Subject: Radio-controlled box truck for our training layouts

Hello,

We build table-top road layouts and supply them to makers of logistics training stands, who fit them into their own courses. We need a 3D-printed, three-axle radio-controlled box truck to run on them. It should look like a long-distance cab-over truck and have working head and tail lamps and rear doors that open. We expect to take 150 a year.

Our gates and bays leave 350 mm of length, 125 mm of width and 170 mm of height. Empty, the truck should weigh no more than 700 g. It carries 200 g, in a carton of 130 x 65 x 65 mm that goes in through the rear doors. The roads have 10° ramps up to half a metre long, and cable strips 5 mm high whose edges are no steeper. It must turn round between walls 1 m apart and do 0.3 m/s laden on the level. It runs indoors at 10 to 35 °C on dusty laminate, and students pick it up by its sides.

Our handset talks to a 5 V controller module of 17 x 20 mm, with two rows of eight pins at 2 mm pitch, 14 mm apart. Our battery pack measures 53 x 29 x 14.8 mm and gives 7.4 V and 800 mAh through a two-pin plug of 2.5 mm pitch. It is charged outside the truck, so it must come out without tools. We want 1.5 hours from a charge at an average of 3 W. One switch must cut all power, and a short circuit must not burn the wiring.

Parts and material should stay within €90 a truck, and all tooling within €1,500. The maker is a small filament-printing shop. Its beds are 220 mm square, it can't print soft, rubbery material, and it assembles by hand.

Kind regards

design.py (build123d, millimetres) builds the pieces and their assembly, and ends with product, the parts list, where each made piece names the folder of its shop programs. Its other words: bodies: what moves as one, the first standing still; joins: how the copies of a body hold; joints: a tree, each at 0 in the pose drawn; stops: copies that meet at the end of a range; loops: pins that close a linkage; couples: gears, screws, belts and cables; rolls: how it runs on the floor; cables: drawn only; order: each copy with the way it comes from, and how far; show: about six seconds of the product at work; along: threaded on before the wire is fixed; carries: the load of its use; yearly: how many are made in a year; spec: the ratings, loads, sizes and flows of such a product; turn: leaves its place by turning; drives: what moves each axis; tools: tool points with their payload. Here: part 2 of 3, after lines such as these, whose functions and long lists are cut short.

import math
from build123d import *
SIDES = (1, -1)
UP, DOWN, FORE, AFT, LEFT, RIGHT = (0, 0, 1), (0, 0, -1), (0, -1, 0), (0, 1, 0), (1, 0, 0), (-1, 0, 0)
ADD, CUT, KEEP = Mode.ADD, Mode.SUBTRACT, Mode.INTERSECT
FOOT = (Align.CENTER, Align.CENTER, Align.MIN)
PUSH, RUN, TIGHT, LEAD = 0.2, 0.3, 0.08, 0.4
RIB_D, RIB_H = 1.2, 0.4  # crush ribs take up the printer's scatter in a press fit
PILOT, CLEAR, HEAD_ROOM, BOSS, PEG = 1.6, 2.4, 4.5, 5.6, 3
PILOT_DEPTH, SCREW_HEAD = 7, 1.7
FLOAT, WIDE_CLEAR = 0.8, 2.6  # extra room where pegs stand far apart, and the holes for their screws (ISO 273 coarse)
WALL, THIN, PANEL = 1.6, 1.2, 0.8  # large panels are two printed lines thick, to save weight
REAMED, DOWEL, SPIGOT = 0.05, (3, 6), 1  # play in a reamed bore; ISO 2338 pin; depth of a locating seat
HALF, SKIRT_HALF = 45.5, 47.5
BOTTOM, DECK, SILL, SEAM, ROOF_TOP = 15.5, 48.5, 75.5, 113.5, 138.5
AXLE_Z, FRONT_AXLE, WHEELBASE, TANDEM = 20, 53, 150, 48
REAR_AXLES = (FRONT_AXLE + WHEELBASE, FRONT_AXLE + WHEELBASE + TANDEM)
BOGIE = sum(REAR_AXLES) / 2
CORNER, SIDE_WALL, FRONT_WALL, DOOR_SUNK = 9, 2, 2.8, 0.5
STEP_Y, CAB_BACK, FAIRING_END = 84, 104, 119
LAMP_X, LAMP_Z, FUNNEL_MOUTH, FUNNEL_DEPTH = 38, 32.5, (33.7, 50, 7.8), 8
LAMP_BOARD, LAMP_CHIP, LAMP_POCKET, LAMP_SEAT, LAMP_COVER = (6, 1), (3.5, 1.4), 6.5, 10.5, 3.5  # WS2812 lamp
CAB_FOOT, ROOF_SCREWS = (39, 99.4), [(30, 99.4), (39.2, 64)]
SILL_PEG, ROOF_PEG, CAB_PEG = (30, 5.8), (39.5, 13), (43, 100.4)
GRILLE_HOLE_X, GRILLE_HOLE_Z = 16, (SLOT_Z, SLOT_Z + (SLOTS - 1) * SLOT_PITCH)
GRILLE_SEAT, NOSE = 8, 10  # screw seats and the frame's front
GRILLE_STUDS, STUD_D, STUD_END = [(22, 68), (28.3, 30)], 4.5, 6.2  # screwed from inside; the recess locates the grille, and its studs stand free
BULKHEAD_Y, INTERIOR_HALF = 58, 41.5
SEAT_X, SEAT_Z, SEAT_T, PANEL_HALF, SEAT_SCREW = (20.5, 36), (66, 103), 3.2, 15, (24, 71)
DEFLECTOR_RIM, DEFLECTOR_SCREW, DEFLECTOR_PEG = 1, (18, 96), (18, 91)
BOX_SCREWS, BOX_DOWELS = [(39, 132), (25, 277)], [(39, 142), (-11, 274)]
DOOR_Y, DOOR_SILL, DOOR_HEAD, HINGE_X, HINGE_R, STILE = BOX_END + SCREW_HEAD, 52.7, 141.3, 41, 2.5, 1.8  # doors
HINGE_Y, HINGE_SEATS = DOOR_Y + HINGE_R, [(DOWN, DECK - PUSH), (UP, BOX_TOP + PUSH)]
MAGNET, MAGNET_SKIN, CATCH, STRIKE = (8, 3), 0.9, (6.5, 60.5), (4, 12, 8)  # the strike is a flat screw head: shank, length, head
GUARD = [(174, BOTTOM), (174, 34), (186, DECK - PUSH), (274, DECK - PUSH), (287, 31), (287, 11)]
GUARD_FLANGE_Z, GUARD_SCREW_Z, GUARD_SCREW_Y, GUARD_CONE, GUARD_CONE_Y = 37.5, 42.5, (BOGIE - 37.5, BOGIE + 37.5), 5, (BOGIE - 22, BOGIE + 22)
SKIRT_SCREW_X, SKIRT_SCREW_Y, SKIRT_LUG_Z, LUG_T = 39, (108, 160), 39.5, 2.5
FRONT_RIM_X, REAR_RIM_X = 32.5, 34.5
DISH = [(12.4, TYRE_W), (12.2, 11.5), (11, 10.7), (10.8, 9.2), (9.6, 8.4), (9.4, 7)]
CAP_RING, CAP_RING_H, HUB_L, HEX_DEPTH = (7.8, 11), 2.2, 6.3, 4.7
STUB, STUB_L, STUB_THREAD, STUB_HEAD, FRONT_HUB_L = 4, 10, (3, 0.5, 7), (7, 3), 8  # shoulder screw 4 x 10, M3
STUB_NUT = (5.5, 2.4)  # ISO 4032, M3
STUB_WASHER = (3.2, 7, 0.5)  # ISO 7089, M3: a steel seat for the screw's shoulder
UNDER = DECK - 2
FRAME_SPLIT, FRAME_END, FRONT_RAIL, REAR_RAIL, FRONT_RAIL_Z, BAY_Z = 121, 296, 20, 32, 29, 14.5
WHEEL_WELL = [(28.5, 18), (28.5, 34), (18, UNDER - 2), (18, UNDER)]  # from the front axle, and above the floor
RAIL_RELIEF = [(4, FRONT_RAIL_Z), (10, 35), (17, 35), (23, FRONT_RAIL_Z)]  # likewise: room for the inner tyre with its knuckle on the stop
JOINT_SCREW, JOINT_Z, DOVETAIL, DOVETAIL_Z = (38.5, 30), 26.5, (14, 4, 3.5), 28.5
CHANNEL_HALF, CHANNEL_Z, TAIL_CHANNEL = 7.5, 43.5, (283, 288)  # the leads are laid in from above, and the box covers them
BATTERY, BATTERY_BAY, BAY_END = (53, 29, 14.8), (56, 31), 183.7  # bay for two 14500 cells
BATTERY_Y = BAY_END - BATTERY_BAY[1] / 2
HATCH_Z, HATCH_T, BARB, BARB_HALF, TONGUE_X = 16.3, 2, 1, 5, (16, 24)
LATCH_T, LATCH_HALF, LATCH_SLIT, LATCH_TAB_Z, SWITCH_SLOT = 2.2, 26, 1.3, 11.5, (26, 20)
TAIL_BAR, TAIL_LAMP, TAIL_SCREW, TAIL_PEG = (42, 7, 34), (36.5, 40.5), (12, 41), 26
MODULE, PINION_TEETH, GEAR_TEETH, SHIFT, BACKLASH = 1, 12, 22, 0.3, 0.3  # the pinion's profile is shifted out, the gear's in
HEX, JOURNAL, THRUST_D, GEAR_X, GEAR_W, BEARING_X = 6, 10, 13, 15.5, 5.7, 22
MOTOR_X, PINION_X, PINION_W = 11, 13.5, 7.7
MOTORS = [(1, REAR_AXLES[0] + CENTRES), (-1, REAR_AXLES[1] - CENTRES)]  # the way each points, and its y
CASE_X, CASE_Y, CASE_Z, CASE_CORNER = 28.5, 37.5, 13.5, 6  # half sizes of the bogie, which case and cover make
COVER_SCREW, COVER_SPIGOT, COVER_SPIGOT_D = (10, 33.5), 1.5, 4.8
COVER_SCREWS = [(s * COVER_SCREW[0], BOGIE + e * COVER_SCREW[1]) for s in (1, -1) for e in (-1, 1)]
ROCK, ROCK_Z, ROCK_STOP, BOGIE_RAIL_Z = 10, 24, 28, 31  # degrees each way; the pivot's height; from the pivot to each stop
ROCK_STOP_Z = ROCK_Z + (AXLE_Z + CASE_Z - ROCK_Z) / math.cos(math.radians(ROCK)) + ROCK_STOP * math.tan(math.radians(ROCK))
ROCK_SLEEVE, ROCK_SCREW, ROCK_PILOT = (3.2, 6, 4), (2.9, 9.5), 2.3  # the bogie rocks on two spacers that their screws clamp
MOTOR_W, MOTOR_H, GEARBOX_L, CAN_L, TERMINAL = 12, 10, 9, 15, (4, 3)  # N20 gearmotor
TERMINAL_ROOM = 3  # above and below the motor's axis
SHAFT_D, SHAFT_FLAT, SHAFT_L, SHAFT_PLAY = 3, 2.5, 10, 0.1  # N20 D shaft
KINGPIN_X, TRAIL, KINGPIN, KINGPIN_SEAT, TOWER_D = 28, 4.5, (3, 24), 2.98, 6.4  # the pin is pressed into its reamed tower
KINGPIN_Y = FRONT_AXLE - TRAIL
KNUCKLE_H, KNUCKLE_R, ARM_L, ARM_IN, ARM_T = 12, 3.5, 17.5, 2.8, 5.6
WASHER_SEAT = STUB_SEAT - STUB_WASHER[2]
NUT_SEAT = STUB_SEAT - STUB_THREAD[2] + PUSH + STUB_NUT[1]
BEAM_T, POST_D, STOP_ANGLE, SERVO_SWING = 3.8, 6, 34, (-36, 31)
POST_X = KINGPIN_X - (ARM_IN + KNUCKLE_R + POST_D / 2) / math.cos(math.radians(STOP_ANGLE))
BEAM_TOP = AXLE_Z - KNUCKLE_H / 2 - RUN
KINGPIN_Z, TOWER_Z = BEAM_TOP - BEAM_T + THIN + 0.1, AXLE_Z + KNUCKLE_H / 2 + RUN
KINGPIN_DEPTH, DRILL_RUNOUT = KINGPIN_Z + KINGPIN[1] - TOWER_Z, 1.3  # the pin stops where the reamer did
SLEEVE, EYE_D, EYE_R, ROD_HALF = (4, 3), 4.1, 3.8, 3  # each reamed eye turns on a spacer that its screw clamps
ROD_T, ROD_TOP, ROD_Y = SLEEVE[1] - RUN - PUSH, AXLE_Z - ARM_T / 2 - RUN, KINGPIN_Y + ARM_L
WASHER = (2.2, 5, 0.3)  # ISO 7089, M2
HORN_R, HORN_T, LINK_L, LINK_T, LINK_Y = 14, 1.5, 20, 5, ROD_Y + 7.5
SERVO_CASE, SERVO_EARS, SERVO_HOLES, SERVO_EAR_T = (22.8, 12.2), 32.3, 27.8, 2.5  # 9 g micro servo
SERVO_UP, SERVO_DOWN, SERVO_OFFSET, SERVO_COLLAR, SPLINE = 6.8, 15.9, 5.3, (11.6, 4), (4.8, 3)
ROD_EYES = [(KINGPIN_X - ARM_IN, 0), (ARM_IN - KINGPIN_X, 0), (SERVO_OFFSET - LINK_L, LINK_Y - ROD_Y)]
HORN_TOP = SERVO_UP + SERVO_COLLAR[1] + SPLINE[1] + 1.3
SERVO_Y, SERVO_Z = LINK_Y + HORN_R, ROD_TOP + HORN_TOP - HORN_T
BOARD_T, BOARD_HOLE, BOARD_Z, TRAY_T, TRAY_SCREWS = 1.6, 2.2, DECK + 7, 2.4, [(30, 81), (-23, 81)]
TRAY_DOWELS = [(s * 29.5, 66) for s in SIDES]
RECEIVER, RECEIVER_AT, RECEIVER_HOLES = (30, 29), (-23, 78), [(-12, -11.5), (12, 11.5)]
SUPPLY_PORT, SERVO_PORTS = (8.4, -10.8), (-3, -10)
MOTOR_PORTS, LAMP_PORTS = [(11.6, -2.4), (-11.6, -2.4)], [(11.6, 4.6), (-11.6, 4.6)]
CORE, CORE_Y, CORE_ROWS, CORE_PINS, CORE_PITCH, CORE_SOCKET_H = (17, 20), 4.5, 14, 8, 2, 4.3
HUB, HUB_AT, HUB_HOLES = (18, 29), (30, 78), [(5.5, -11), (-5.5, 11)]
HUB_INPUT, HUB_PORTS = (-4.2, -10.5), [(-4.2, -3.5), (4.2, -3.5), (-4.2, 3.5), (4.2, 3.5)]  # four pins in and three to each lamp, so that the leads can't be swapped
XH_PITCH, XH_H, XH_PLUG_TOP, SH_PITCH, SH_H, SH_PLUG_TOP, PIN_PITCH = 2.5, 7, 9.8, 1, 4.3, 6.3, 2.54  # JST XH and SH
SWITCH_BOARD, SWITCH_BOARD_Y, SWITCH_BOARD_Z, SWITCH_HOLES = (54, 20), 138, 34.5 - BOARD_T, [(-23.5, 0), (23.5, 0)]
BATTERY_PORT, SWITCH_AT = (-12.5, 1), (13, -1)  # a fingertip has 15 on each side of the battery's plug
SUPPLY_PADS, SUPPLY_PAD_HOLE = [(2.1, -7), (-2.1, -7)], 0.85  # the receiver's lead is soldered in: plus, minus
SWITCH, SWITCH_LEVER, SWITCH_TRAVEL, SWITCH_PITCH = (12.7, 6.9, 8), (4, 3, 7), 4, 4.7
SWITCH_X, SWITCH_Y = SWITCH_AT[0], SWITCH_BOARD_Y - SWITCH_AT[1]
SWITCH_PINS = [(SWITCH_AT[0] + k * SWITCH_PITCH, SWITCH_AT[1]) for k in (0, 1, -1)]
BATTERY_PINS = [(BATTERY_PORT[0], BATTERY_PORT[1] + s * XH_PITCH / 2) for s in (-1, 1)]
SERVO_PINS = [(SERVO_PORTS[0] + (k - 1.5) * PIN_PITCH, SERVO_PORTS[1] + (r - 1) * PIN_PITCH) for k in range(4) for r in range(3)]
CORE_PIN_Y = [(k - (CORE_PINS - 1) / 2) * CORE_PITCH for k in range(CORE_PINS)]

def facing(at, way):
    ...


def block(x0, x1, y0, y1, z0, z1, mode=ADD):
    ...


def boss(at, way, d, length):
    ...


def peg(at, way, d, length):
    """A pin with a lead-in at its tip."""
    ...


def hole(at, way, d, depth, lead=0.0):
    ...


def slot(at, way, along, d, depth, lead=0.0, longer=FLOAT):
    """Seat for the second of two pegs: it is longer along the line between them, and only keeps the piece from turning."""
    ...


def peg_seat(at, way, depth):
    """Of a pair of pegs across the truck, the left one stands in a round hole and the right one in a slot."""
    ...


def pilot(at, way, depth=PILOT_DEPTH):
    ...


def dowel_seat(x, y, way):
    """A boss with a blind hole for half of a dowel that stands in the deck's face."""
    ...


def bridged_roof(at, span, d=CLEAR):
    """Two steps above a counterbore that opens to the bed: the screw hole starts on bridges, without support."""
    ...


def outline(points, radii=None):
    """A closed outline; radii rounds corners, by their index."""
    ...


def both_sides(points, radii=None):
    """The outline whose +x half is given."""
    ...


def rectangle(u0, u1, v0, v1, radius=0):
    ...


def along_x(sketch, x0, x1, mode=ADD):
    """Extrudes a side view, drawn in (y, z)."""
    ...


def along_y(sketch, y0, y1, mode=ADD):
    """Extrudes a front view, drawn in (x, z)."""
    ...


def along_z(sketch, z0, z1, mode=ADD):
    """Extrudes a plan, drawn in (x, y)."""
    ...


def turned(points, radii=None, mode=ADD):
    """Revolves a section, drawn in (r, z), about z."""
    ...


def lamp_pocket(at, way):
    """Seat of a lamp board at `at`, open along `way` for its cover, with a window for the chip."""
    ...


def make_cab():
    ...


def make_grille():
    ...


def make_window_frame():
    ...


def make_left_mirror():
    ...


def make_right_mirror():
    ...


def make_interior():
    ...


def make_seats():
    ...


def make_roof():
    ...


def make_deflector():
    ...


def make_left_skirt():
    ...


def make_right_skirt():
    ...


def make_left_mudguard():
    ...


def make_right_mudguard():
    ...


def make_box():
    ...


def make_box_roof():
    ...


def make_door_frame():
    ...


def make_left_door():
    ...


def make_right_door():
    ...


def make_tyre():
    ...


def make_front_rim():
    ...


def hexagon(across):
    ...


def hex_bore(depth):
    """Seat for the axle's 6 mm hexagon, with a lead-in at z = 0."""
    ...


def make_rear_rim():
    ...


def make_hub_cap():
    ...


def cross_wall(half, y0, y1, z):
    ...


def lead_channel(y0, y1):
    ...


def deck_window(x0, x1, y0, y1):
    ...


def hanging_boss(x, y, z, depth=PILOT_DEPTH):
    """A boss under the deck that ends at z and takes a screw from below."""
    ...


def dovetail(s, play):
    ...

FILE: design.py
def make_front_frame():
    wide, skirt, rail = HALF - SIDE_WALL - RUN, SKIRT_HALF - WALL, FRONT_RAIL - WALL
    bay_x, bay_y = (v / 2 + 0.25 for v in SERVO_CASE)
    with BuildPart() as frame:
        along_z(both_sides([(FRONT_RAIL, NOSE), (FRONT_RAIL, 32), (wide, 32), (wide, STEP_Y + 2), (skirt, STEP_Y + 5), (skirt, FRAME_SPLIT)], {1: 3, 2: 1}), UNDER, DECK)
        cross_wall(FRONT_RAIL, NOSE, NOSE + WALL, FRONT_RAIL_Z)
        cross_wall(KINGPIN_X, KINGPIN_Y - 1, KINGPIN_Y + 1, TOWER_Z)
        cross_wall(JOINT_SCREW[0] + 3, FRAME_SPLIT - WALL, FRAME_SPLIT, JOINT_Z)
        cross_wall(FRONT_RAIL, SERVO_Y - bay_y - WALL, SERVO_Y - bay_y, SERVO_Z)
        for s in SIDES:
            block(s * rail, s * FRONT_RAIL, NOSE, FRAME_SPLIT, FRONT_RAIL_Z, UNDER)
            along_x(outline([(FRONT_AXLE + y, z) for y, z in RAIL_RELIEF], {1: 3, 2: 3}), s * rail, s * FRONT_RAIL, CUT)
            # horns for the cab's lower screws
            x, z = s * GRILLE_HOLE_X, GRILLE_HOLE_Z[0]
            block(x - s * 3, s * FRONT_RAIL, NOSE, NOSE + 7.5, z - 3, UNDER)
            pilot((x, NOSE, z), AFT, 6.6)
            # kingpin tower, and the post that carries the beam and stops the knuckle
            boss((s * KINGPIN_X, KINGPIN_Y, TOWER_Z), UP, TOWER_D, UNDER - TOWER_Z)
            hole((s * KINGPIN_X, KINGPIN_Y, TOWER_Z), UP, KINGPIN_SEAT, KINGPIN_DEPTH, 0.3)
            hole((s * KINGPIN_X, KINGPIN_Y, TOWER_Z), UP, KINGPIN[0] - PUSH, KINGPIN_DEPTH + DRILL_RUNOUT)
            boss((s * POST_X, KINGPIN_Y, BEAM_TOP), UP, POST_D, UNDER - BEAM_TOP)
            pilot((s * POST_X, KINGPIN_Y, BEAM_TOP), UP)
            # seats for the servo's ears
            block(s * bay_x, s * rail, SERVO_Y - bay_y, SERVO_Y + bay_y, SERVO_Z, UNDER)
            pilot((s * SERVO_HOLES / 2, SERVO_Y, SERVO_Z), UP, 6.3)
            # inner mudguards
            for e in SIDES:
                inside = [(FRONT_AXLE + e * y, z) for y, z in WHEEL_WELL]
                along_x(outline(inside + [(y + e * WALL, z) for y, z in reversed(inside)]), s * rail, s * wide)
            # dovetail groove and screw rib of the joint with the rear frame
            block(s * (CHANNEL_HALF + 1.5), s * FRONT_RAIL, FRAME_SPLIT - DOVETAIL[2] - 2, FRAME_SPLIT, JOINT_Z, UNDER)
            along_z(dovetail(s, 0.15), DOVETAIL_Z, DECK, CUT)  # its floor sets the rear frame's height
            loft([Plane.XY.offset(DECK - 0.5) * dovetail(s, 0.15), Plane.XY.offset(DECK) * dovetail(s, 0.15 + LEAD)], mode=CUT)
            x, z = s * JOINT_SCREW[0], JOINT_SCREW[1]
            block(x - 2.6, x + 2.6, FRAME_SPLIT - 8, FRAME_SPLIT, JOINT_Z, UNDER)
            pilot((x, FRAME_SPLIT, z), FORE)
            hanging_boss(s * SKIRT_SCREW_X, SKIRT_SCREW_Y[0], SKIRT_LUG_Z)
            hole((s * CAB_FOOT[0], CAB_FOOT[1], DECK), DOWN, CLEAR, DECK - UNDER)
            peg_seat((s * CAB_PEG[0], CAB_PEG[1], DECK), DOWN, DECK - UNDER)
            deck_window(s * 22, s * 33, STEP_Y + 2, FRAME_SPLIT - 4)
        for x, y in TRAY_SCREWS:
            boss((x, y, DECK), DOWN, BOSS, 8.2)
            pilot((x, y, DECK), DOWN)
        for x, y in TRAY_DOWELS:
            dowel_seat(x, y, DOWN)
        deck_window(-15, 15, NOSE + 9, KINGPIN_Y - 4)
        deck_window(-16, 11, KINGPIN_Y + 4, SERVO_Y - bay_y - 4)
        # the servo slides in from behind, its lead passing over the left seat
        seat_top = SERVO_Z + 7.5
        along_y(outline([(bay_x, seat_top), (rail, seat_top + rail - bay_x), (rail, UNDER), (bay_x, UNDER)]), SERVO_Y - bay_y, SERVO_Y + bay_y, CUT)
        deck_window(-bay_x, rail, SERVO_Y - bay_y, CAB_BACK + 8)  # all leads come up here
        lead_channel(CAB_BACK, FRAME_SPLIT)
    return frame.part


def make_rear_frame():
    skirt, rail, hatch_top = SKIRT_HALF - WALL, REAR_RAIL - WALL, HATCH_Z + HATCH_T + 0.1
    bay_front, battery_top, tail_z = BAY_END - BATTERY_BAY[1], HATCH_Z + HATCH_T + BATTERY[2] + 0.4, TAIL_BAR[2] + 2
    trough, (tail_front, tail_back) = CHANNEL_HALF + THIN, TAIL_CHANNEL
    with BuildPart() as frame:
        along_z(both_sides([(skirt, FRAME_SPLIT), (skirt, GUARD[0][0] - 8), (REAR_RAIL, GUARD[0][0] + 4), (REAR_RAIL, FRAME_END)]), UNDER, DECK)
        cross_wall(REAR_RAIL, FRAME_SPLIT, FRAME_SPLIT + WALL, BAY_Z)
        cross_wall(REAR_RAIL, bay_front - THIN, bay_front, hatch_top)
        cross_wall(REAR_RAIL, BAY_END, BAY_END + WALL, BAY_Z)
        cross_wall(REAR_RAIL, BOGIE - WALL / 2, BOGIE + WALL / 2, AXLE_Z + CASE_Z + 1.5)  # braces the hangers
        for e in SIDES:  # the bogie's stops
            cross_wall(REAR_RAIL, BOGIE + e * (ROCK_STOP - WALL), BOGIE + e * ROCK_STOP, ROCK_STOP_Z)
        cross_wall(REAR_RAIL, FRAME_END - WALL, FRAME_END, tail_z)
        cross_wall(trough, bay_front, tail_back, CHANNEL_Z - THIN)  # troughs for the leads
        cross_wall(REAR_RAIL, tail_front - THIN, tail_back + THIN, CHANNEL_Z - THIN)
        block(-24, -17, bay_front - THIN, bay_front, hatch_top, 30, CUT)  # the battery's lead
        block(-BARB_HALF - RUN, BARB_HALF + RUN, FRAME_SPLIT, FRAME_SPLIT + WALL, HATCH_Z - 0.1, hatch_top + RUN, CUT)  # for the hatch's barb
        for s in SIDES:
            along_x(outline([(FRAME_SPLIT, BAY_Z), (BAY_END + WALL, BAY_Z), (BAY_END + WALL + 6, BOGIE_RAIL_Z), (BOGIE + CASE_Y, BOGIE_RAIL_Z), (tail_front, tail_z),
                             (FRAME_END, tail_z), (FRAME_END, UNDER), (FRAME_SPLIT, UNDER)]), s * rail, s * REAR_RAIL)
            # hanger of the bogie
            along_x(outline([(BOGIE - 13, UNDER), (BOGIE - 13, BOGIE_RAIL_Z), (BOGIE - 5, ROCK_Z - 6.5), (BOGIE + 5, ROCK_Z - 6.5), (BOGIE + 13, BOGIE_RAIL_Z), (BOGIE + 13, UNDER)],
                            {2: 4, 3: 4}), *sorted((s * (CASE_X + RUN), s * REAR_RAIL)))
            hole((s * REAR_RAIL, BOGIE, ROCK_Z), (-s, 0, 0), ROCK_SLEEVE[1] + RUN, REAR_RAIL - CASE_X, 0.3)
            # joint with the front frame
            along_z(dovetail(s, 0), DOVETAIL_Z + 1, DECK)
            loft([Plane.XY.offset(DOVETAIL_Z) * dovetail(s, -LEAD), Plane.XY.offset(DOVETAIL_Z + 1) * dovetail(s, 0)])
            block(s * rail, s * (JOINT_SCREW[0] + 3), FRAME_SPLIT, FRAME_SPLIT + 2, JOINT_Z, UNDER)
            hole((s * JOINT_SCREW[0], FRAME_SPLIT, JOINT_SCREW[1]), AFT, CLEAR, 2)
            # battery bay: ribs above the pack and at its ends, stops for the hatch, slots for its tongues
            block(s * 14, s * (14 + THIN), bay_front, BAY_END, battery_top, UNDER)
            block(s * BATTERY_BAY[0] / 2, s * rail, BATTERY_Y - 1, BATTERY_Y + 1, hatch_top, UNDER)
            block(s * (LATCH_HALF + 1), s * rail, FRAME_SPLIT, FRAME_SPLIT + 5, hatch_top, UNDER)
            block(s * (TONGUE_X[0] - RUN), s * (TONGUE_X[1] + RUN), BAY_END, BAY_END + WALL, HATCH_Z - 0.1, hatch_top + RUN, CUT)
            deck_window(s * 16.5, s * 28, bay_front + 2, BAY_END - 2)
            hanging_boss(s * SKIRT_SCREW_X, SKIRT_SCREW_Y[1], SKIRT_LUG_Z)
            for x, y in BOX_SCREWS:
                hole((s * x, y, DECK), DOWN, CLEAR, DECK - UNDER)
            # the mudguard's bosses and locating cones
            for y in GUARD_SCREW_Y:
                block(s * (REAR_RAIL - PILOT_DEPTH), s * REAR_RAIL, y - 3, y + 3, GUARD_SCREW_Z - 3, UNDER)
                pilot((s * REAR_RAIL, y, GUARD_SCREW_Z), (-s, 0, 0), 5.8)
            for y in GUARD_CONE_Y:
                with Locations(facing((s * REAR_RAIL, y, GUARD_SCREW_Z), (s, 0, 0))):
                    Cone(GUARD_CONE / 2, GUARD_CONE / 2 - THIN, THIN, align=FOOT)
            # the tail bar's bosses and the seats for its pegs
            x, z = s * TAIL_SCREW[0], TAIL_SCREW[1]
            block(x - 3, x + 3, tail_back, FRAME_END, z - 3, UNDER)
            pilot((x, FRAME_END, z), FORE, 6.6)
            peg_seat((s * TAIL_PEG, FRAME_END, z), FORE, WALL)
            for e in SIDES:
                deck_window(s * (trough + 1), s * (CASE_X - 1), *sorted((BOGIE + e * 2, BOGIE + e * (ROCK_STOP - 3))))
        for x, y in SWITCH_HOLES:
            hanging_boss(x, SWITCH_BOARD_Y + y, SWITCH_BOARD_Z + BOARD_T)
        for x, y in BOX_DOWELS:
            dowel_seat(x, y, DOWN)
        lead_channel(FRAME_SPLIT, tail_back)
        along_x(outline([(tail_front, DECK), (tail_front, CHANNEL_Z + 1), (tail_front + 1, CHANNEL_Z), (tail_back - 1, CHANNEL_Z), (tail_back, CHANNEL_Z + 1), (tail_back, DECK)]),
                -REAR_RAIL, REAR_RAIL, CUT)
        for way, y in MOTORS:  # each motor's lead comes over the trough's side
            block(0, -way * (trough + 3), y - 4, y + 3, CHANNEL_Z + 1.5, DECK, CUT)
        deck_window(-17, 17, FRAME_SPLIT + 5, bay_front - 3)
    return frame.part


def motor_saddles(way, y, z):
    """Two saddles from the axle plane to height z, with the seat of an N20 gearmotor in them."""
    front, back, half = MOTOR_X + 0.1, MOTOR_X - GEARBOX_L - CAN_L - 0.1, MOTOR_W / 2 + 0.1
    for x0, x1 in ((front - WALL, front + 1.8), (back - WALL, back + 2)):
        block(way * x0, way * x1, y - half - WALL, y + half + WALL, AXLE_Z, z)
    block(way * back, way * front, y - half, y + half, AXLE_Z - MOTOR_H / 2 - 0.05, AXLE_Z + MOTOR_H / 2 + 0.05, CUT)
    block(way * (back - WALL), way * back, y - half, y + half, AXLE_Z - TERMINAL_ROOM, AXLE_Z + TERMINAL_ROOM, CUT)  # terminals
    hole((way * front, y, AXLE_Z), (way, 0, 0), 4.6, 1.8)  # the shaft's boss


def bogie_half(e):
    """What case (e = 1) and cover (e = -1) share: a tray with half bearings, motor seats and blocks for the screws."""
    def side_view(inset):
        y, z, corner = CASE_Y - inset, CASE_Z - inset, CASE_CORNER - inset * (2 - math.sqrt(2))
        half = [(y, 0), (y, z - corner), (y - corner, z)]
        return outline([(BOGIE + u, AXLE_Z + e * v) for u, v in half + [(-u, v) for u, v in reversed(half)]])

    floor = AXLE_Z + e * (CASE_Z - THIN)
    along_x(side_view(0), -CASE_X, CASE_X)
    along_x(side_view(THIN), WALL - CASE_X, CASE_X - WALL, CUT)
    for s in SIDES:  # bearings, and between them the block that keeps a pinion on its shaft
        for y, half in [(y, 7.5) for y in REAR_AXLES] + [(BOGIE, 11)]:
            block(s * BEARING_X, s * CASE_X, y - half, y + half, AXLE_Z, floor)
    for x, y in COVER_SCREWS:
        block(x - 3.9, x + 3.9, y - 3.9, y + 3.9, AXLE_Z, floor)
    along_x(side_view(0), -CASE_X, CASE_X, KEEP)  # trims the blocks to the sloping ends
    for way, y in MOTORS:
        motor_saddles(way, y, floor)
    start, room = PINION_X - 0.6, MODULE * (PINION_TEETH + 2 + 2 * SHIFT) + 1.4
    for way, y in MOTORS:  # room for each pinion, opened into the notch for the other motor's terminals
        hole((way * start, y, AXLE_Z), (way, 0, 0), room, BEARING_X - start)
        block(way * start, way * BEARING_X, y, y + way * room / 2, AXLE_Z - TERMINAL_ROOM, AXLE_Z + TERMINAL_ROOM, CUT)
    for y in REAR_AXLES:
        for s in SIDES:
            hole((s * BEARING_X, y, AXLE_Z), (s, 0, 0), JOURNAL + RUN, CASE_X - BEARING_X, 0.3)


def make_drive_case():
    top = AXLE_Z + CASE_Z
    with BuildPart() as case:
        bogie_half(1)
        for x, y in COVER_SCREWS:
            peg((x, y, AXLE_Z), DOWN, COVER_SPIGOT_D, COVER_SPIGOT)
            pilot((x, y, AXLE_Z - COVER_SPIGOT), UP)
        for s in SIDES:
            hole((s * CASE_X, BOGIE, ROCK_Z), (-s, 0, 0), ROCK_PILOT, CASE_X - BEARING_X, 0.3)
        for way, y in MOTORS:  # over each motor: a slot that its plug passes, and vents for its can
            for x, width in ((MOTOR_X - GEARBOX_L - CAN_L - 3.8, 4), (-8, 3), (-3, 3), (2, 3)):
                along_z(rectangle(way * x - width / 2, way * x + width / 2, y - 5.5, y + 5.5, 1), top - THIN, top, CUT)
    return case.part


def make_drive_cover():
    bottom, seat = AXLE_Z - CASE_Z, AXLE_Z - COVER_SPIGOT - 2
    front, rear, *others = ((x, y, AXLE_Z) for x, y in COVER_SCREWS)
    with BuildPart() as cover:
        bogie_half(-1)
        # a round seat and a slot line up the half bearings; the other two spigots stand free
        hole(front, DOWN, COVER_SPIGOT_D + PUSH, COVER_SPIGOT)
        slot(rear, DOWN, AFT, COVER_SPIGOT_D + PUSH, COVER_SPIGOT)
        for at in others:
            hole(at, DOWN, COVER_SPIGOT_D + PUSH + FLOAT, COVER_SPIGOT)
        for x, y in COVER_SCREWS:
            hole((x, y, bottom), UP, HEAD_ROOM, seat - bottom)
            hole((x, y, bottom), UP, WIDE_CLEAR, CASE_Z)
            bridged_roof((x, y, seat), HEAD_ROOM - 0.9, WIDE_CLEAR)
    return cover.part


def make_battery_hatch():
    half, low, high = REAR_RAIL - WALL - PUSH, HATCH_Z, HATCH_Z + HATCH_T
    front, back = FRAME_SPLIT + WALL + PUSH, BAY_END - PUSH
    with BuildPart() as hatch:
        block(-half, half, front, back, low, high)
        for s in SIDES:  # tongues that it swings on, and ribs along its sides that anchor the latch
            along_x(outline([(back, low), (back + WALL, low), (back + WALL, high - 0.6), (back, high)]), *sorted(s * x for x in TONGUE_X))
            along_z(outline([(s * half, front), (s * half, back - 4), (s * (half - 2), back - 4), (s * (half - 2), front + 12), (s * LATCH_HALF, front + 7), (s * LATCH_HALF, front)]), BAY_Z, low)
        # the latch: a bar held at both ends that bends in the layers, with a barb and a tab for the finger
        block(-half, half, front, front + LATCH_T, BAY_Z, low)
        along_z(rectangle(-LATCH_HALF, LATCH_HALF, front + LATCH_T, front + LATCH_T + LATCH_SLIT, 0.6), BAY_Z, high, CUT)
        along_x(outline([(front, low), (front - BARB, low), (front - BARB, low + 0.6), (front, high)]), -BARB_HALF, BARB_HALF)
        along_y(both_sides([(BARB_HALF + 1, BAY_Z), (BARB_HALF + 1, LATCH_TAB_Z)], {1: 1.5}), front, front + LATCH_T)
        x, y = (v / 2 for v in SWITCH_SLOT)
        along_z(rectangle(SWITCH_X - x, SWITCH_X + x, SWITCH_Y - y, SWITCH_Y + y, 8), low, high, CUT)  # a finger reaches the switch
        for x in (-18, -6, 6, 18):  # vents
            along_z(rectangle(x - 2, x + 2, BATTERY_Y - 10, BATTERY_Y + 10, 1.9), low, high, CUT)
    return hatch.part


def make_tail_bar():
    (half, depth, low), (x, z) = TAIL_BAR, TAIL_LAMP
    back, top = FRAME_END + depth, DECK - PUSH
    with BuildPart() as bar:
        along_y(rectangle(-half, half, low, top, 2), FRAME_END, back)
        chamfer(bar.edges().group_by(Axis.Y)[-1], 0.5)
        block(-TAIL_SCREW[0] + 4.5, TAIL_SCREW[0] - 4.5, FRAME_END, back - THIN, low + THIN, top - THIN, CUT)
        for s in SIDES:
            block(s * (TAIL_SCREW[0] + 4.5), s * (x - 5), FRAME_END, back - THIN, low + THIN, top - THIN, CUT)
            block(s * TAIL_PEG - 2, s * TAIL_PEG + 2, FRAME_END, back - THIN, low, top)
            peg((s * TAIL_PEG, FRAME_END, TAIL_SCREW[1]), FORE, PEG - RUN, 2.5)
            lamp_pocket((s * x, FRAME_END + LAMP_COVER + LAMP_BOARD[1], z), FORE)
            hole((s * TAIL_SCREW[0], back, TAIL_SCREW[1]), FORE, HEAD_ROOM, depth - 2)
            hole((s * TAIL_SCREW[0], back, TAIL_SCREW[1]), FORE, CLEAR, depth)
    return bar.part


def make_lamp_cover():
    """Pushed in behind a lamp; the lead lies in its slot."""
    side, ribs = LAMP_POCKET - 2 * RIB_H, (LAMP_POCKET + TIGHT - RIB_D) / 2
    with BuildPart() as cover:
        Box(side, side, LAMP_COVER, align=FOOT)
        for a in (-2, 2):  # crush ribs
            for b in (-ribs, ribs):
                peg((a, b, LAMP_COVER), DOWN, RIB_D, LAMP_COVER)
                peg((b, a / 2, LAMP_COVER), DOWN, RIB_D, LAMP_COVER)
        block(-1.3, 1.3, -1, side, 0, LAMP_COVER, CUT)
    return cover.part


def make_tray():
    top = DECK + TRAY_T
    with BuildPart() as tray:
        along_z(rectangle(-39, 39.5, 62, 94, 2), DECK, top)
        along_z(rectangle(-6, 20, 71, 100, 2), DECK, top, CUT)  # leads come up here
        for (x, y), holes in ((RECEIVER_AT, RECEIVER_HOLES), (HUB_AT, HUB_HOLES)):
            for u, v in holes:
                boss((x + u, y + v, DECK), UP, 5, BOARD_Z - DECK)
                pilot((x + u, y + v, BOARD_Z), DOWN, 5.6)
            for u, v in holes:  # rests under the other two corners
                boss((x - 1.15 * u, y + 1.13 * v, DECK), UP, 2.4, BOARD_Z - DECK)
        for x, y in TRAY_SCREWS:
            hole((x, y, top), DOWN, CLEAR, TRAY_T)
        for x, y in TRAY_DOWELS:
            dowel_seat(x, y, UP)
    return tray.part


# ---------------------------------------------------------------- final drive

def gear_outline(count, shift, phase):
    """Involute teeth of 20 degrees; the first lies on +x, turned by phase."""
    pitch, slope = MODULE * count / 2, math.radians(20)
    base, tip, root = pitch * math.cos(slope), pitch + (1 + shift) * MODULE, pitch - (1.25 - shift) * MODULE
    thickness = (math.pi / 2 + 2 * shift * math.tan(slope)) * MODULE - BACKLASH / 2

    def half_angle(r):
        involute = [math.tan(a) - a for a in (math.acos(base / pitch), math.acos(base / max(r, base)))]
        return math.degrees(thickness / (2 * pitch) + involute[0] - involute[1])

    def point(r, angle):
        return r * math.cos(math.radians(angle)), r * math.sin(math.radians(angle))

    radii, step = [base + (tip - base) * (k / 4) ** 1.5 for k in range(5)], 360 / count
    with BuildSketch() as teeth:
        with BuildLine():
            for middle in (phase + k * step for k in range(count)):
                for side in SIDES:
                    Line(point(root, middle + side * half_angle(base)), point(base, middle + side * half_angle(base)))
                    Spline([point(r, middle + side * half_angle(r)) for r in radii])
                ThreePointArc(*(point(tip, middle + side * half_angle(tip)) for side in (-1, 0, 1)))
                ThreePointArc(*(point(root, middle + a) for a in (half_angle(base), step / 2, step - half_angle(base))))
        make_face()
    return teeth.sketch


def journal():
    """Thrust face, journal and hexagon bore, rising from the axle's shoulder at z = 0."""
    length = REAR_RIM_X - PUSH - GEAR_X
    boss((0, 0, GEAR_W), UP, THRUST_D, BEARING_X - RUN - GEAR_X - GEAR_W)
    peg((0, 0, 0), UP, JOURNAL, length)
    hex_bore(length)


def make_axle_gear():
    with BuildPart() as gear:
        along_z(gear_outline(GEAR_TEETH, -SHIFT, 0), 0, GEAR_W)
        journal()
    return gear.part


def make_axle_bush():
    with BuildPart() as bush:
        boss((0, 0, 0), UP, THRUST_D, GEAR_W)
        journal()
    return bush.part


def make_pinion():
    with BuildSketch() as bore:  # the N20's D shaft
        Circle((SHAFT_D + SHAFT_PLAY) / 2)
        add(rectangle(-SHAFT_D, SHAFT_D, SHAFT_FLAT - (SHAFT_D - SHAFT_PLAY) / 2, SHAFT_D), mode=CUT)
    with BuildPart() as pinion:
        along_z(gear_outline(PINION_TEETH, SHIFT, 180 / PINION_TEETH), 0, PINION_W)
        along_z(bore.sketch, 0, PINION_W, CUT)
        chamfer(pinion.faces().sort_by(Axis.Z)[0].inner_wires()[0].edges(), LEAD)
    return pinion.part


def make_rear_axle():
    end = REAR_RIM_X + HEX_DEPTH
    with BuildSketch() as section:
        hexagon(HEX)
    with BuildPart() as axle:
        along_x(section.sketch, -end, end)
        chamfer(axle.edges().group_by(Axis.X)[0] + axle.edges().group_by(Axis.X)[-1], LEAD)
        along_x(both_sides([(3.4, -HEX / 2), (4.6, -1.2), (4.6, 1.2), (3.4, HEX / 2)]), -GEAR_X, GEAR_X)  # shoulders
        for s in SIDES:
            pilot((s * end, 0, 0), (-s, 0, 0))
    return axle.part

# ---------------------------------------------------------------- steering

def make_knuckle():
    """About the kingpin; the stub screw goes in from +x, behind the pin. Turned over, it serves the other side."""
    inner, face, seat = -ARM_IN - KNUCKLE_R, FRONT_RIM_X - KINGPIN_X - PUSH, WASHER_SEAT - KINGPIN_X
    well = STUB_WASHER[1] + PUSH
    collar = well / 2 + THIN
    with BuildSketch() as pocket:
        with Locations(Pos(TRAIL, 0) * Rot(0, 0, 30)):
            hexagon(STUB_NUT[0] + PUSH)
    with BuildPart() as knuckle:
        along_z(rectangle(inner, KNUCKLE_R, -KNUCKLE_R, TRAIL + collar + PUSH), -KNUCKLE_H / 2, KNUCKLE_H / 2)
        along_z(outline([(inner, 0), (KNUCKLE_R - ARM_IN, 0), (KNUCKLE_R - ARM_IN, ARM_L + ROD_HALF), (inner, ARM_L + ROD_HALF)], {2: ROD_HALF}), -ARM_T / 2, ARM_T / 2)
        boss((KNUCKLE_R, TRAIL, 0), LEFT, 2 * collar, face - KNUCKLE_R)  # the rim's thrust face
        hole((face, TRAIL, 0), RIGHT, well, face - seat, 0.3)  # for the washer under the shoulder
        hole((face, TRAIL, 0), RIGHT, STUB_THREAD[0] + PUSH, face - inner)
        along_x(pocket.sketch, inner, NUT_SEAT - KINGPIN_X, CUT)  # keeps the nut from turning
        for way in (UP, DOWN):
            hole(Vector(way) * -KNUCKLE_H / 2, way, KINGPIN[0] + REAMED, KNUCKLE_H, 0.3)
        hole((-ARM_IN, ARM_L, -ARM_T / 2), UP, PILOT, ARM_T)
    return knuckle.part


def make_axle_beam():
    with BuildPart() as beam:
        with BuildSketch(Plane.XY.offset(-BEAM_T)):
            SlotCenterToCenter(2 * KINGPIN_X, 2 * KNUCKLE_R + 0.6)
        extrude(amount=BEAM_T)
        # a round seat for the left kingpin, and a short slot for the right one
        hole((KINGPIN_X, 0, 0), DOWN, KINGPIN[0] + PUSH, BEAM_TOP - KINGPIN_Z, LEAD)
        slot((-KINGPIN_X, 0, 0), DOWN, LEFT, KINGPIN[0] + PUSH, BEAM_TOP - KINGPIN_Z, LEAD, longer=2 * PUSH)
        for s in SIDES:
            hole((s * POST_X, 0, -BEAM_T), UP, HEAD_ROOM, BEAM_T - 2)
            hole((s * POST_X, 0, 0), DOWN, CLEAR, BEAM_T)
    return beam.part


def make_tie_rod():
    (eye, _), _, lug = ROD_EYES
    with BuildPart() as rod:
        with BuildSketch(Plane.XY.offset(-ROD_T)):
            Rectangle(2 * eye, 2 * ROD_HALF)
            with Locations((lug[0], lug[1] / 2)):
                Rectangle(2 * ROD_HALF, lug[1])
            with Locations(*ROD_EYES):
                Circle(EYE_R)
                Circle(EYE_D / 2, mode=CUT)
        extrude(amount=ROD_T)
    return rod.part


def make_drag_link():
    with BuildPart() as link:
        with BuildSketch():
            Rectangle(LINK_L, BOSS - 0.6)
            with Locations((LINK_L / 2, 0)):  # the eye on the horn
                Circle(EYE_R)
                Circle(EYE_D / 2, mode=CUT)
        extrude(amount=ROD_T)
        along_z(rectangle(-LINK_L / 2, LINK_L / 2 - EYE_R - 0.5, 0.3 - BOSS / 2, BOSS / 2 - 0.3), ROD_T, ROD_T + THIN)  # the shank is deeper than the eye
        boss((-LINK_L / 2, 0, 0), UP, BOSS, LINK_T + 0.6)
        pilot((-LINK_L / 2, 0, 0), UP)
    return link.part


# ---------------------------------------------------------------- circuit boards, bare

def xh_pins(at):
    return [(at[0] + s * XH_PITCH / 2, at[1]) for s in (-1, 1)]


def bare_board(size, screw_holes, pin_holes=()):
    with BuildPart() as board:
        with BuildSketch():
            RectangleRounded(*size, 1)
            with Locations(*screw_holes):
                Circle(BOARD_HOLE / 2, mode=CUT)
            for d, places in pin_holes:
                with Locations(*places):
                    Circle(d / 2, mode=CUT)
        extrude(amount=BOARD_T)
    return board.part


def make_receiver_board():
    core = [(s * CORE_ROWS / 2, CORE_Y + y) for s in SIDES for y in CORE_PIN_Y]
    return bare_board(RECEIVER, RECEIVER_HOLES, [(1, xh_pins(SUPPLY_PORT) + SERVO_PINS), (0.8, core)])


def make_lamp_hub_board():
    return bare_board(HUB, HUB_HOLES)


def make_switch_board():
    return bare_board(SWITCH_BOARD, SWITCH_HOLES, [(1, BATTERY_PINS), (SUPPLY_PAD_HOLE, SUPPLY_PADS), (1.6, SWITCH_PINS)])


# ---------------------------------------------------------------- bought parts

def screw(length, head=3.8, flange=0.0):
    """Pan-head thread-forming screw of 2 mm; the shank points to -z."""
    with BuildPart() as part:
        under = [(flange / 2, 0), (flange / 2, 0.5), (head / 2, 0.5)] if flange else [(head / 2, 0)]
        turned([(0, -length), (0.2, -length), (1, 1.6 - length), (1, 0), *under, (head / 2, 0.95), (1.3, SCREW_HEAD), (0, SCREW_HEAD)])
        for a, b in ((1, 0.25), (0.25, 1)):  # cross recess
            block(-a, a, -b, b, SCREW_HEAD - 0.9, SCREW_HEAD, CUT)
    return part.part


def make_long_screw():
    return screw(8)


def make_short_screw():
    return screw(6)


def make_hinge_screw():
    return screw(10)


def make_flange_screw():
    return screw(8, flange=7)


def make_bogie_screw():
    d, length = ROCK_SCREW
    with BuildPart() as part:  # pan-head thread-forming screw
        turned([(0, -length), (0.3, -length), (d / 2, 2.3 - length), (d / 2, 0), (2.75, 0), (2.75, 1.4), (1.8, 2.4), (0, 2.4)])
        for a, b in ((1.4, 0.3), (0.3, 1.4)):  # cross recess
            block(-a, a, -b, b, 1.1, 2.4, CUT)
    return part.part


def make_strike_screw():
    d, length, head = STRIKE
    with BuildPart() as part:  # countersunk, its flat face on z = 0
        turned([(0, -length), (0.15, -length), (d / 2, 1.2 * d - length), (d / 2, (d - head) / 2), (head / 2, 0), (0, 0)])
        for a, b in ((1.8, 0.4), (0.4, 1.8)):  # cross recess
            block(-a, a, -b, b, -1.5, 0, CUT)
    return part.part


def make_stub_screw():
    (thread, _, length), (head, high), neck, relief = (STUB_THREAD[0] / 2, *STUB_THREAD[1:]), STUB_HEAD, 1.1, 1.88
    with BuildPart() as part:  # the ground shoulder stands on z = 0
        turned([(0, -length), (thread - 0.3, -length), (thread, 0.3 - length), (thread, -1.5), (neck, -1.5), (neck, 0), (STUB / 2, 0), (STUB / 2, STUB_L - 1),
                (relief, STUB_L - 1), (relief, STUB_L), (head / 2, STUB_L), (head / 2, STUB_L + high - 0.3), (head / 2 - 0.3, STUB_L + high), (0, STUB_L + high)])
        with BuildSketch(Plane.XY.offset(STUB_L + high)):
            hexagon(2)
        extrude(amount=-1.5, mode=CUT)
    return part.part


def make_horn_bolt():
    with BuildPart() as bolt:  # ISO 7045, M2 x 8
        turned([(0, -8), (0.75, -8), (1, -7.75), (1, 0), (2, 0), (2, 0.7), (1.2, 1.6), (0, 1.6)])
    return bolt.part


def make_stub_nut():
    with BuildPart() as nut:
        with BuildSketch():
            hexagon(STUB_NUT[0])
        extrude(amount=STUB_NUT[1])
        hole((0, 0, 0), UP, STUB_THREAD[0], STUB_NUT[1])
    return nut.part


def make_lock_nut():
    with BuildPart() as nut:  # ISO 10511, M2
        with BuildSketch():
            hexagon(4)
        extrude(amount=1.6)
        with Locations((0, 0, 1.6)):
            Cone(1.9, 1.6, 0.6, align=FOOT)
        hole((0, 0, 0), UP, 2, 2.2)
    return nut.part


def ring(bore, d, length):
    with BuildPart() as part:
        Cylinder(d / 2, length, align=FOOT)
        hole((0, 0, 0), UP, bore, length)
    return part.part


def make_washer():
    return ring(*WASHER)


def make_stub_washer():
    return ring(*STUB_WASHER)


def make_pivot_sleeve():
    return ring(WASHER[0], *SLEEVE)


def make_bogie_sleeve():
    return ring(*ROCK_SLEEVE)


def chamfered_round(d, length, edge):
    with BuildPart() as part:
        Cylinder(d / 2, length, align=FOOT)
        chamfer(part.edges().filter_by(GeomType.CIRCLE), edge)
    return part.part


def make_kingpin():
    return chamfered_round(*KINGPIN, 0.3)


def make_dowel():
    return chamfered_round(*DOWEL, 0.3)


def make_magnet():
    return chamfered_round(*MAGNET, 0.15)


def make_motor():
    end = -GEARBOX_L - CAN_L
    with BuildPart() as motor:
        for z0, z1 in ((-1.5, 0), (-GEARBOX_L, 1 - GEARBOX_L)):  # gearbox plates
            block(-MOTOR_W / 2, MOTOR_W / 2, -MOTOR_H / 2, MOTOR_H / 2, z0, z1)
        for s in SIDES:  # posts between them
            boss((s * (MOTOR_W / 2 - 1.1), s * (1.1 - MOTOR_H / 2), -0.5), DOWN, 2, GEARBOX_L - 1)
        boss((-1.8, -1.8, 0.8 - GEARBOX_L), UP, 5.8, 3.2)  # a middle gear
        boss((0, 0, 0), UP, 4, 0.8)
        hole((0, 0, 2), DOWN, SHAFT_D + 0.06, 4)
        with BuildSketch(Plane.XY.offset(-GEARBOX_L)):
            Circle(MOTOR_W / 2)
            Rectangle(MOTOR_W + 1, MOTOR_H, mode=KEEP)
        extrude(amount=-CAN_L)
        boss((0, 0, end), DOWN, 5, 1)  # rear bearing
        for s in SIDES:
            hole((s * 4.5, 0, 0), DOWN, 1.6, 1.5)
            block(s * TERMINAL[0] - 0.2, s * TERMINAL[0] + 0.2, -0.9, 0.9, end - TERMINAL[1], end)
    return motor.part


def make_motor_shaft():
    with BuildPart() as shaft:
        boss((0, 0, -4.5), UP, SHAFT_D, SHAFT_L + 4.5)
        block(-SHAFT_D, SHAFT_D, SHAFT_FLAT - SHAFT_D / 2, SHAFT_D, 1.95, SHAFT_L, CUT)
        with BuildSketch(Plane.XY.offset(-4.5)):  # the gearbox's last wheel
            Circle(3.3)
            with PolarLocations(3.5, 22):
                Rectangle(0.9, 0.5)
        extrude(amount=2.8)
    return shaft.part


def make_servo():
    """The ears' underside is z = 0 and the output is on the z axis."""
    (length, width), (collar, high), middle = SERVO_CASE, SERVO_COLLAR, -SERVO_OFFSET
    with BuildPart() as case:
        along_z(rectangle(middle - length / 2, middle + length / 2, -width / 2, width / 2, 0.6), -SERVO_DOWN, SERVO_UP)
        along_z(rectangle(middle - SERVO_EARS / 2, middle + SERVO_EARS / 2, -width / 2, width / 2, 1), 0, SERVO_EAR_T)
        for s in SIDES:
            hole((middle + s * SERVO_HOLES / 2, 0, 0), UP, 2, SERVO_EAR_T)
        boss((0, 0, SERVO_UP), UP, collar, high)
        boss((-6.6, 0, SERVO_UP), UP, 5.6, high)
        hole((0, 0, SERVO_UP + high), DOWN, SPLINE[0] + 0.4, 2)
    return case.part


def make_servo_output():
    with BuildPart() as output:
        boss((0, 0, SERVO_UP + SERVO_COLLAR[1] - 2), UP, SPLINE[0], SPLINE[1] + 2)
        with Locations((0, 0, HORN_TOP - 2.5)):
            with PolarLocations(SPLINE[0] / 2, 21):  # spline
                Box(0.48, 0.3, SPLINE[1] - 0.4, mode=CUT)
    return output.part


def make_servo_horn():
    low = SERVO_UP + SERVO_COLLAR[1] + 0.5
    with BuildPart() as horn:
        boss((0, 0, low), UP, SPLINE[0] + 2.4, HORN_TOP - low)
        with BuildSketch(Plane.XY.offset(HORN_TOP - HORN_T)):
            with Locations((0, HORN_R / 2)):
                SlotCenterToCenter(HORN_R, 5.2, rotation=90)
        extrude(amount=HORN_T)
        hole((0, HORN_R, HORN_TOP), DOWN, WASHER[0], HORN_T)  # the short horn's outer hole, drilled out
        hole((0, 0, low), UP, SPLINE[0] + 0.06, SPLINE[1] - 0.5)
        boss((0, 0, HORN_TOP), UP, 3.6, 1)  # the horn's own screw, as part of it
    return horn.part


def make_battery():
    length, width, high = BATTERY
    with BuildPart() as pack:  # two 14500 cells and their protection, in a sleeve
        with BuildSketch(Plane.YZ.offset(-length / 2)):
            with Locations((0, high / 2)):
                SlotOverall(width, high)
        extrude(amount=length)
        fillet(pack.edges().group_by(Axis.X)[0] + pack.edges().group_by(Axis.X)[-1], 1)
    return pack.part


def make_lamp():
    """The chip looks along -z; the board lies on z = 0."""
    with BuildPart() as lamp:
        Box(LAMP_BOARD[0], LAMP_BOARD[0], LAMP_BOARD[1], align=FOOT)
        Box(LAMP_CHIP[0], LAMP_CHIP[0], LAMP_CHIP[1], align=(Align.CENTER, Align.CENTER, Align.MAX))
        hole((0, 0, -LAMP_CHIP[1]), UP, 2.8, 0.3)
    return lamp.part


def pins(places, side, z0, z1):
    for x, y in places:
        block(x - side / 2, x + side / 2, y - side / 2, y + side / 2, z0, z1)


def make_controller():
    """ESP32-C3 radio module; its pin strips stand on z = 0."""
    width, length = CORE
    with BuildPart() as core:
        along_z(rectangle(-width / 2, width / 2, -length / 2, length / 2, 1), 2, 3)
        block(-4.5, 4.5, length / 2 - 7, length / 2, 3, 6.2)  # USB-C socket
        along_y(rectangle(-4.2, 4.2, 3.3, 5.9, 1.2), length / 2 - 6, length / 2, CUT)
        block(-5, 5, -6, 2, 3, 4.6)  # shield over the chip
        block(-3.5, 3.5, -9.3, -7.3, 3, 4.1)  # aerial
        for s in SIDES:
            x = s * CORE_ROWS / 2
            block(x - 1, x + 1, -CORE_PINS * CORE_PITCH / 2, CORE_PINS * CORE_PITCH / 2, 0, 2)
            pins([(x, y) for y in CORE_PIN_Y], 0.5, -3, 0)
    return core.part


def make_controller_socket():
    with BuildPart() as socket:
        Box(CORE_PITCH, CORE_PINS * CORE_PITCH, CORE_SOCKET_H, align=FOOT)
        pins([(0, y) for y in CORE_PIN_Y], 0.5, -2.8, 0)
        for y in CORE_PIN_Y:
            block(-0.23, 0.23, y - 0.25, y + 0.25, 1, CORE_SOCKET_H, CUT)
    return socket.part


def socket(length, width, high, wall, legs=()):
    """A shrouded JST header, with a keyway on its -y side."""
    with BuildPart() as part:
        Box(length, width, high, align=FOOT)
        block(wall - length / 2, length / 2 - wall, wall - width / 2, width / 2 - wall, 1.5, high, CUT)
        block(-0.5, 0.5, -width / 2, 0, 2, high, CUT)
        pins(legs, 0.64, -3.2, 0)
    return part.part


def plug(length, width, top, wall):
    """Its plug, as it sits in it."""
    with BuildPart() as part:
        half = length / 2 - wall + 0.02
        block(-half, half, wall - width / 2, width / 2 - wall, 1.5, top)
        chamfer(part.edges().group_by(Axis.Z)[0], 0.3)
        block(-0.4, 0.4, -width / 2, 0, 2.2, top)  # key
    return part.part


def make_supply_socket():
    return socket(7.4, 5.75, XH_H, 0.85, xh_pins((0, 0)))


def make_supply_plug():
    return plug(7.4, 5.75, XH_PLUG_TOP, 0.85)


def make_motor_socket():
    return socket(4, 2.9, SH_H, 0.45)


def make_motor_plug():
    return plug(4, 2.9, SH_PLUG_TOP, 0.45)


def make_lamp_socket():
    return socket(5, 2.9, SH_H, 0.45)


def make_lamp_plug():
    return plug(5, 2.9, SH_PLUG_TOP, 0.45)


def make_hub_socket():
    return socket(6, 2.9, SH_H, 0.45)


def make_hub_plug():
    return plug(6, 2.9, SH_PLUG_TOP, 0.45)


def make_header_pins():
    with BuildPart() as row:
        pins([(0, k * PIN_PITCH) for k in (-1, 0, 1)], 0.64, -3, PIN_PITCH + 6)
    return row.part


def make_servo_header():
    with BuildPart() as header:
        Box(PIN_PITCH, 3 * PIN_PITCH, PIN_PITCH, align=FOOT)
        with GridLocations(0, PIN_PITCH, 1, 3):
            Box(0.6, 0.6, PIN_PITCH, align=FOOT, mode=CUT)
    return header.part


def make_servo_plug():
    with BuildPart() as part:
        Box(PIN_PITCH, 7.9, 14, align=FOOT)
        for k in (-1, 0, 1):
            block(-0.3, 0.3, k * PIN_PITCH - 0.32, k * PIN_PITCH + 0.32, 0, 6.5, CUT)
    return part.part


def make_switch():
    (length, width, high), (along, across, _) = SWITCH, SWITCH_LEVER
    with BuildPart() as body:
        Box(length, width, high, align=FOOT)
        with Locations((0, 0, high)):
            Box(along + SWITCH_TRAVEL + 0.1, across + 0.2, 2, mode=CUT)
        for k in (-1, 0, 1):
            block(k * SWITCH_PITCH - 0.6, k * SWITCH_PITCH + 0.6, -0.2, 0.2, -3.2, 0)
    return body.part


def make_switch_lever():
    along, across, high = SWITCH_LEVER
    with BuildPart() as lever:
        with Locations((-SWITCH_TRAVEL / 2, 0, SWITCH[2] - 0.95)):
            Box(along, across, high + 0.95, align=FOOT)
    return lever.part


# ---------------------------------------------------------------- where things sit

def across(s, x, y):
    """On the axle plane at side s, with z pointing outward."""
    return Plane((s * x, y, AXLE_Z), x_dir=AFT, z_dir=(s, 0, 0)).location


def on_board(board, places, turn=0):
    return [board * Pos(x, y, BOARD_T) * Rot(0, 0, turn) for x, y in places]


FRONT_WHEELS = [across(s, FRONT_RIM_X, FRONT_AXLE) for s in SIDES]
REAR_WHEELS = [across(s, REAR_RIM_X, y) for y in REAR_AXLES for s in SIDES]
MOTOR_PLACES = [across(way, MOTOR_X, y) for way, y in MOTORS]
SERVO_PLACE = Pos(SERVO_OFFSET, SERVO_Y, SERVO_Z) * Rot(180, 0, 0)
RECEIVER_PLACE, HUB_PLACE = Pos(*RECEIVER_AT, BOARD_Z), Pos(*HUB_AT, BOARD_Z)
SWITCH_PLACE = Pos(0, SWITCH_BOARD_Y, SWITCH_BOARD_Z + BOARD_T) * Rot(180, 0, 0)
SUPPLY_SOCKETS = on_board(SWITCH_PLACE, [BATTERY_PORT], 90) + on_board(RECEIVER_PLACE, [SUPPLY_PORT])
MOTOR_SOCKETS = on_board(RECEIVER_PLACE, MOTOR_PORTS, 90)
HUB_SOCKET = HUB_PLACE * Pos(*HUB_INPUT, BOARD_T)
LAMP_SOCKETS = on_board(HUB_PLACE, HUB_PORTS) + on_board(RECEIVER_PLACE, LAMP_PORTS, 90)  # the last is spare
SERVO_HEADERS = on_board(RECEIVER_PLACE, SERVO_PINS[1::3])
SERVO_PLUG = SERVO_HEADERS[-1] * Pos(0, 0, PIN_PITCH)
LAMPS = ([Plane((s * LAMP_X, LAMP_SEAT, LAMP_Z), x_dir=(-1, 0, 0), z_dir=AFT).location for s in SIDES]
         + [Plane((s * TAIL_LAMP[0], FRAME_END + LAMP_COVER + LAMP_BOARD[1], TAIL_LAMP[1]), x_dir=(1, 0, 0), z_dir=FORE).location for s in SIDES])
EYE_X, LINK_X, PIVOT_Z = ROD_EYES[0][0], ROD_EYES[2][0], ROD_TOP - ROD_T - PUSH
PIVOTS = [(x, ROD_Y + y, PIVOT_Z) for x, y in ROD_EYES]  # on both knuckles and on the link
BOGIE_PIVOTS = [facing((s * CASE_X, BOGIE, ROCK_Z), (s, 0, 0)) for s in SIDES]
HORN_PIN = Pos(SERVO_OFFSET, LINK_Y, ROD_TOP)

# Screws by what they hold: the way that their heads face, and their seats
LONG_SCREWS = {
    "frames": (AFT, [(s * JOINT_SCREW[0], FRAME_SPLIT + 2, JOINT_SCREW[1]) for s in SIDES]),
    "cover": (DOWN, [(x, y, AXLE_Z - COVER_SPIGOT - 2) for x, y in COVER_SCREWS]),
    "servo": (DOWN, [(s * SERVO_HOLES / 2, SERVO_Y, SERVO_Z - SERVO_EAR_T) for s in SIDES]),
    "beam": (DOWN, [(s * POST_X, KINGPIN_Y, BEAM_TOP - 2) for s in SIDES]),
    "tail bar": (AFT, [(s * TAIL_SCREW[0], FRAME_END + 2, TAIL_SCREW[1]) for s in SIDES]),
    "tray": (UP, [(x, y, DECK + TRAY_T) for x, y in TRAY_SCREWS]),
    "interior": (FORE, [(s * GRILLE_HOLE_X, GRILLE_SEAT, GRILLE_HOLE_Z[1]) for s in SIDES]),
    "deflector": (DOWN, [(s * DEFLECTOR_SCREW[0], DEFLECTOR_SCREW[1], ROOF_TOP - WALL) for s in SIDES]),
    "roof": (DOWN, [(s * x, y, SEAM - LUG_T) for x, y in ROOF_SCREWS for s in SIDES]),
    "cab front": (FORE, [(s * GRILLE_HOLE_X, GRILLE_SEAT, GRILLE_HOLE_Z[0]) for s in SIDES]),
    "cab rear": (DOWN, [(s * CAB_FOOT[0], CAB_FOOT[1], UNDER) for s in SIDES]),
    "box": (DOWN, [(s * x, y, UNDER) for x, y in BOX_SCREWS for s in SIDES]),
    "skirts": (DOWN, [(s * SKIRT_SCREW_X, y, SKIRT_LUG_Z - LUG_T) for s in SIDES for y in SKIRT_SCREW_Y]),
}
SHORT_SCREWS = {
    "switch": (DOWN, [(x, SWITCH_BOARD_Y + y, SWITCH_BOARD_Z) for x, y in SWITCH_HOLES]),
    "boards": (UP, [(x + u, y + v, BOARD_Z + BOARD_T) for (x, y), holes in ((RECEIVER_AT, RECEIVER_HOLES), (HUB_AT, HUB_HOLES)) for u, v in holes]),
    "left guard": (LEFT, [(REAR_RAIL + THIN, y, GUARD_SCREW_Z) for y in GUARD_SCREW_Y]),
    "right guard": (RIGHT, [(-REAR_RAIL - THIN, y, GUARD_SCREW_Z) for y in GUARD_SCREW_Y]),
    "seats": (AFT, [(s * SEAT_SCREW[0], BULKHEAD_Y + THIN, SEAT_SCREW[1]) for s in SIDES]),
    "grille": (AFT, [(s * x, STUD_END + WALL, z) for x, z in GRILLE_STUDS for s in SIDES]),
}
FLANGE_SCREWS = [wheel * Pos(0, 0, HUB_L) for wheel in REAR_WHEELS] + [facing(at, DOWN) for at in PIVOTS]


def seats_of(screws):
    return [facing(at, way) for way, places in screws.values() for at in places]


def copies(piece, places):
    return [place * piece for place in places]


if __name__ == "__main__":
    knuckle = make_knuckle()
    assembly = Compound(children=[
        make_front_frame(),  # Front frame-1
        make_rear_frame(),  # Rear frame-1
        make_drive_case(),  # Drive case-1
        make_drive_cover(),  # Drive cover-1
        *copies(make_bogie_sleeve(), BOGIE_PIVOTS),  # Bogie sleeve
        *copies(make_bogie_screw(), [pivot * Pos(0, 0, ROCK_SLEEVE[2]) for pivot in BOGIE_PIVOTS]),  # Bogie screw
        *copies(make_dowel(), [Pos(x, y, DECK - DOWEL[1] / 2 - PUSH) for x, y in TRAY_DOWELS + BOX_DOWELS]),  # Dowel
        make_battery_hatch(),  # Battery hatch-1
        make_tail_bar(),  # Tail bar-1
        make_tray(),  # Tray-1
        make_cab(),  # Cab-1
        make_grille(),  # Grille-1
        make_window_frame(),  # Window frame-1
        make_left_mirror(),  # Left mirror-1
        make_right_mirror(),  # Right mirror-1
        make_interior(),  # Interior-1
        make_seats(),  # Seats-1
        make_roof(),  # Roof-1
        make_deflector(),  # Deflector-1
        make_left_skirt(),  # Left skirt-1
        make_right_skirt(),  # Right skirt-1
        make_left_mudguard(),  # Left mudguard-1
        make_right_mudguard(),  # Right mudguard-1
        make_box(),  # Box-1
        make_box_roof(),  # Box roof-1
        make_door_frame(),  # Door frame-1
        make_left_door(),  # Left door-1
        make_right_door(),  # Right door-1
        *copies(make_hinge_screw(), [facing((s * HINGE_X, HINGE_Y, z), way) for way, z in HINGE_SEATS for s in SIDES]),  # Hinge screw
        *copies(make_magnet(), [facing((s * CATCH[0], DOOR_Y + MAGNET_SKIN, CATCH[1]), AFT) for s in SIDES]),  # Magnet
        *copies(make_strike_screw(), [facing((s * CATCH[0], DOOR_Y, CATCH[1]), AFT) for s in SIDES]),  # Strike screw
        *copies(make_tyre(), FRONT_WHEELS + REAR_WHEELS),  # Tyre
        *copies(make_front_rim(), FRONT_WHEELS),  # Front rim
        *copies(make_rear_rim(), REAR_WHEELS),  # Rear rim
        *copies(make_hub_cap(), [wheel * Pos(0, 0, DISH[-1][1]) for wheel in FRONT_WHEELS + REAR_WHEELS]),  # Hub cap
        *copies(make_flange_screw(), FLANGE_SCREWS),  # Flange screw
        *copies(make_rear_axle(), [Pos(0, y, AXLE_Z) for y in REAR_AXLES]),  # Rear axle
        *copies(make_axle_gear(), [across(way, GEAR_X, y) for (way, _), y in zip(MOTORS, REAR_AXLES)]),  # Axle gear
        *copies(make_axle_bush(), [across(-way, GEAR_X, y) for (way, _), y in zip(MOTORS, REAR_AXLES)]),  # Axle bush
        *copies(make_pinion(), [across(way, PINION_X, y) for way, y in MOTORS]),  # Pinion
        *copies(make_motor(), MOTOR_PLACES),  # Motor
        *copies(make_motor_shaft(), MOTOR_PLACES),  # Motor shaft
        Pos(KINGPIN_X, KINGPIN_Y, AXLE_Z) * knuckle,  # Knuckle-1
        Pos(-KINGPIN_X, KINGPIN_Y, AXLE_Z) * Rot(0, 180, 0) * knuckle,  # Knuckle-2
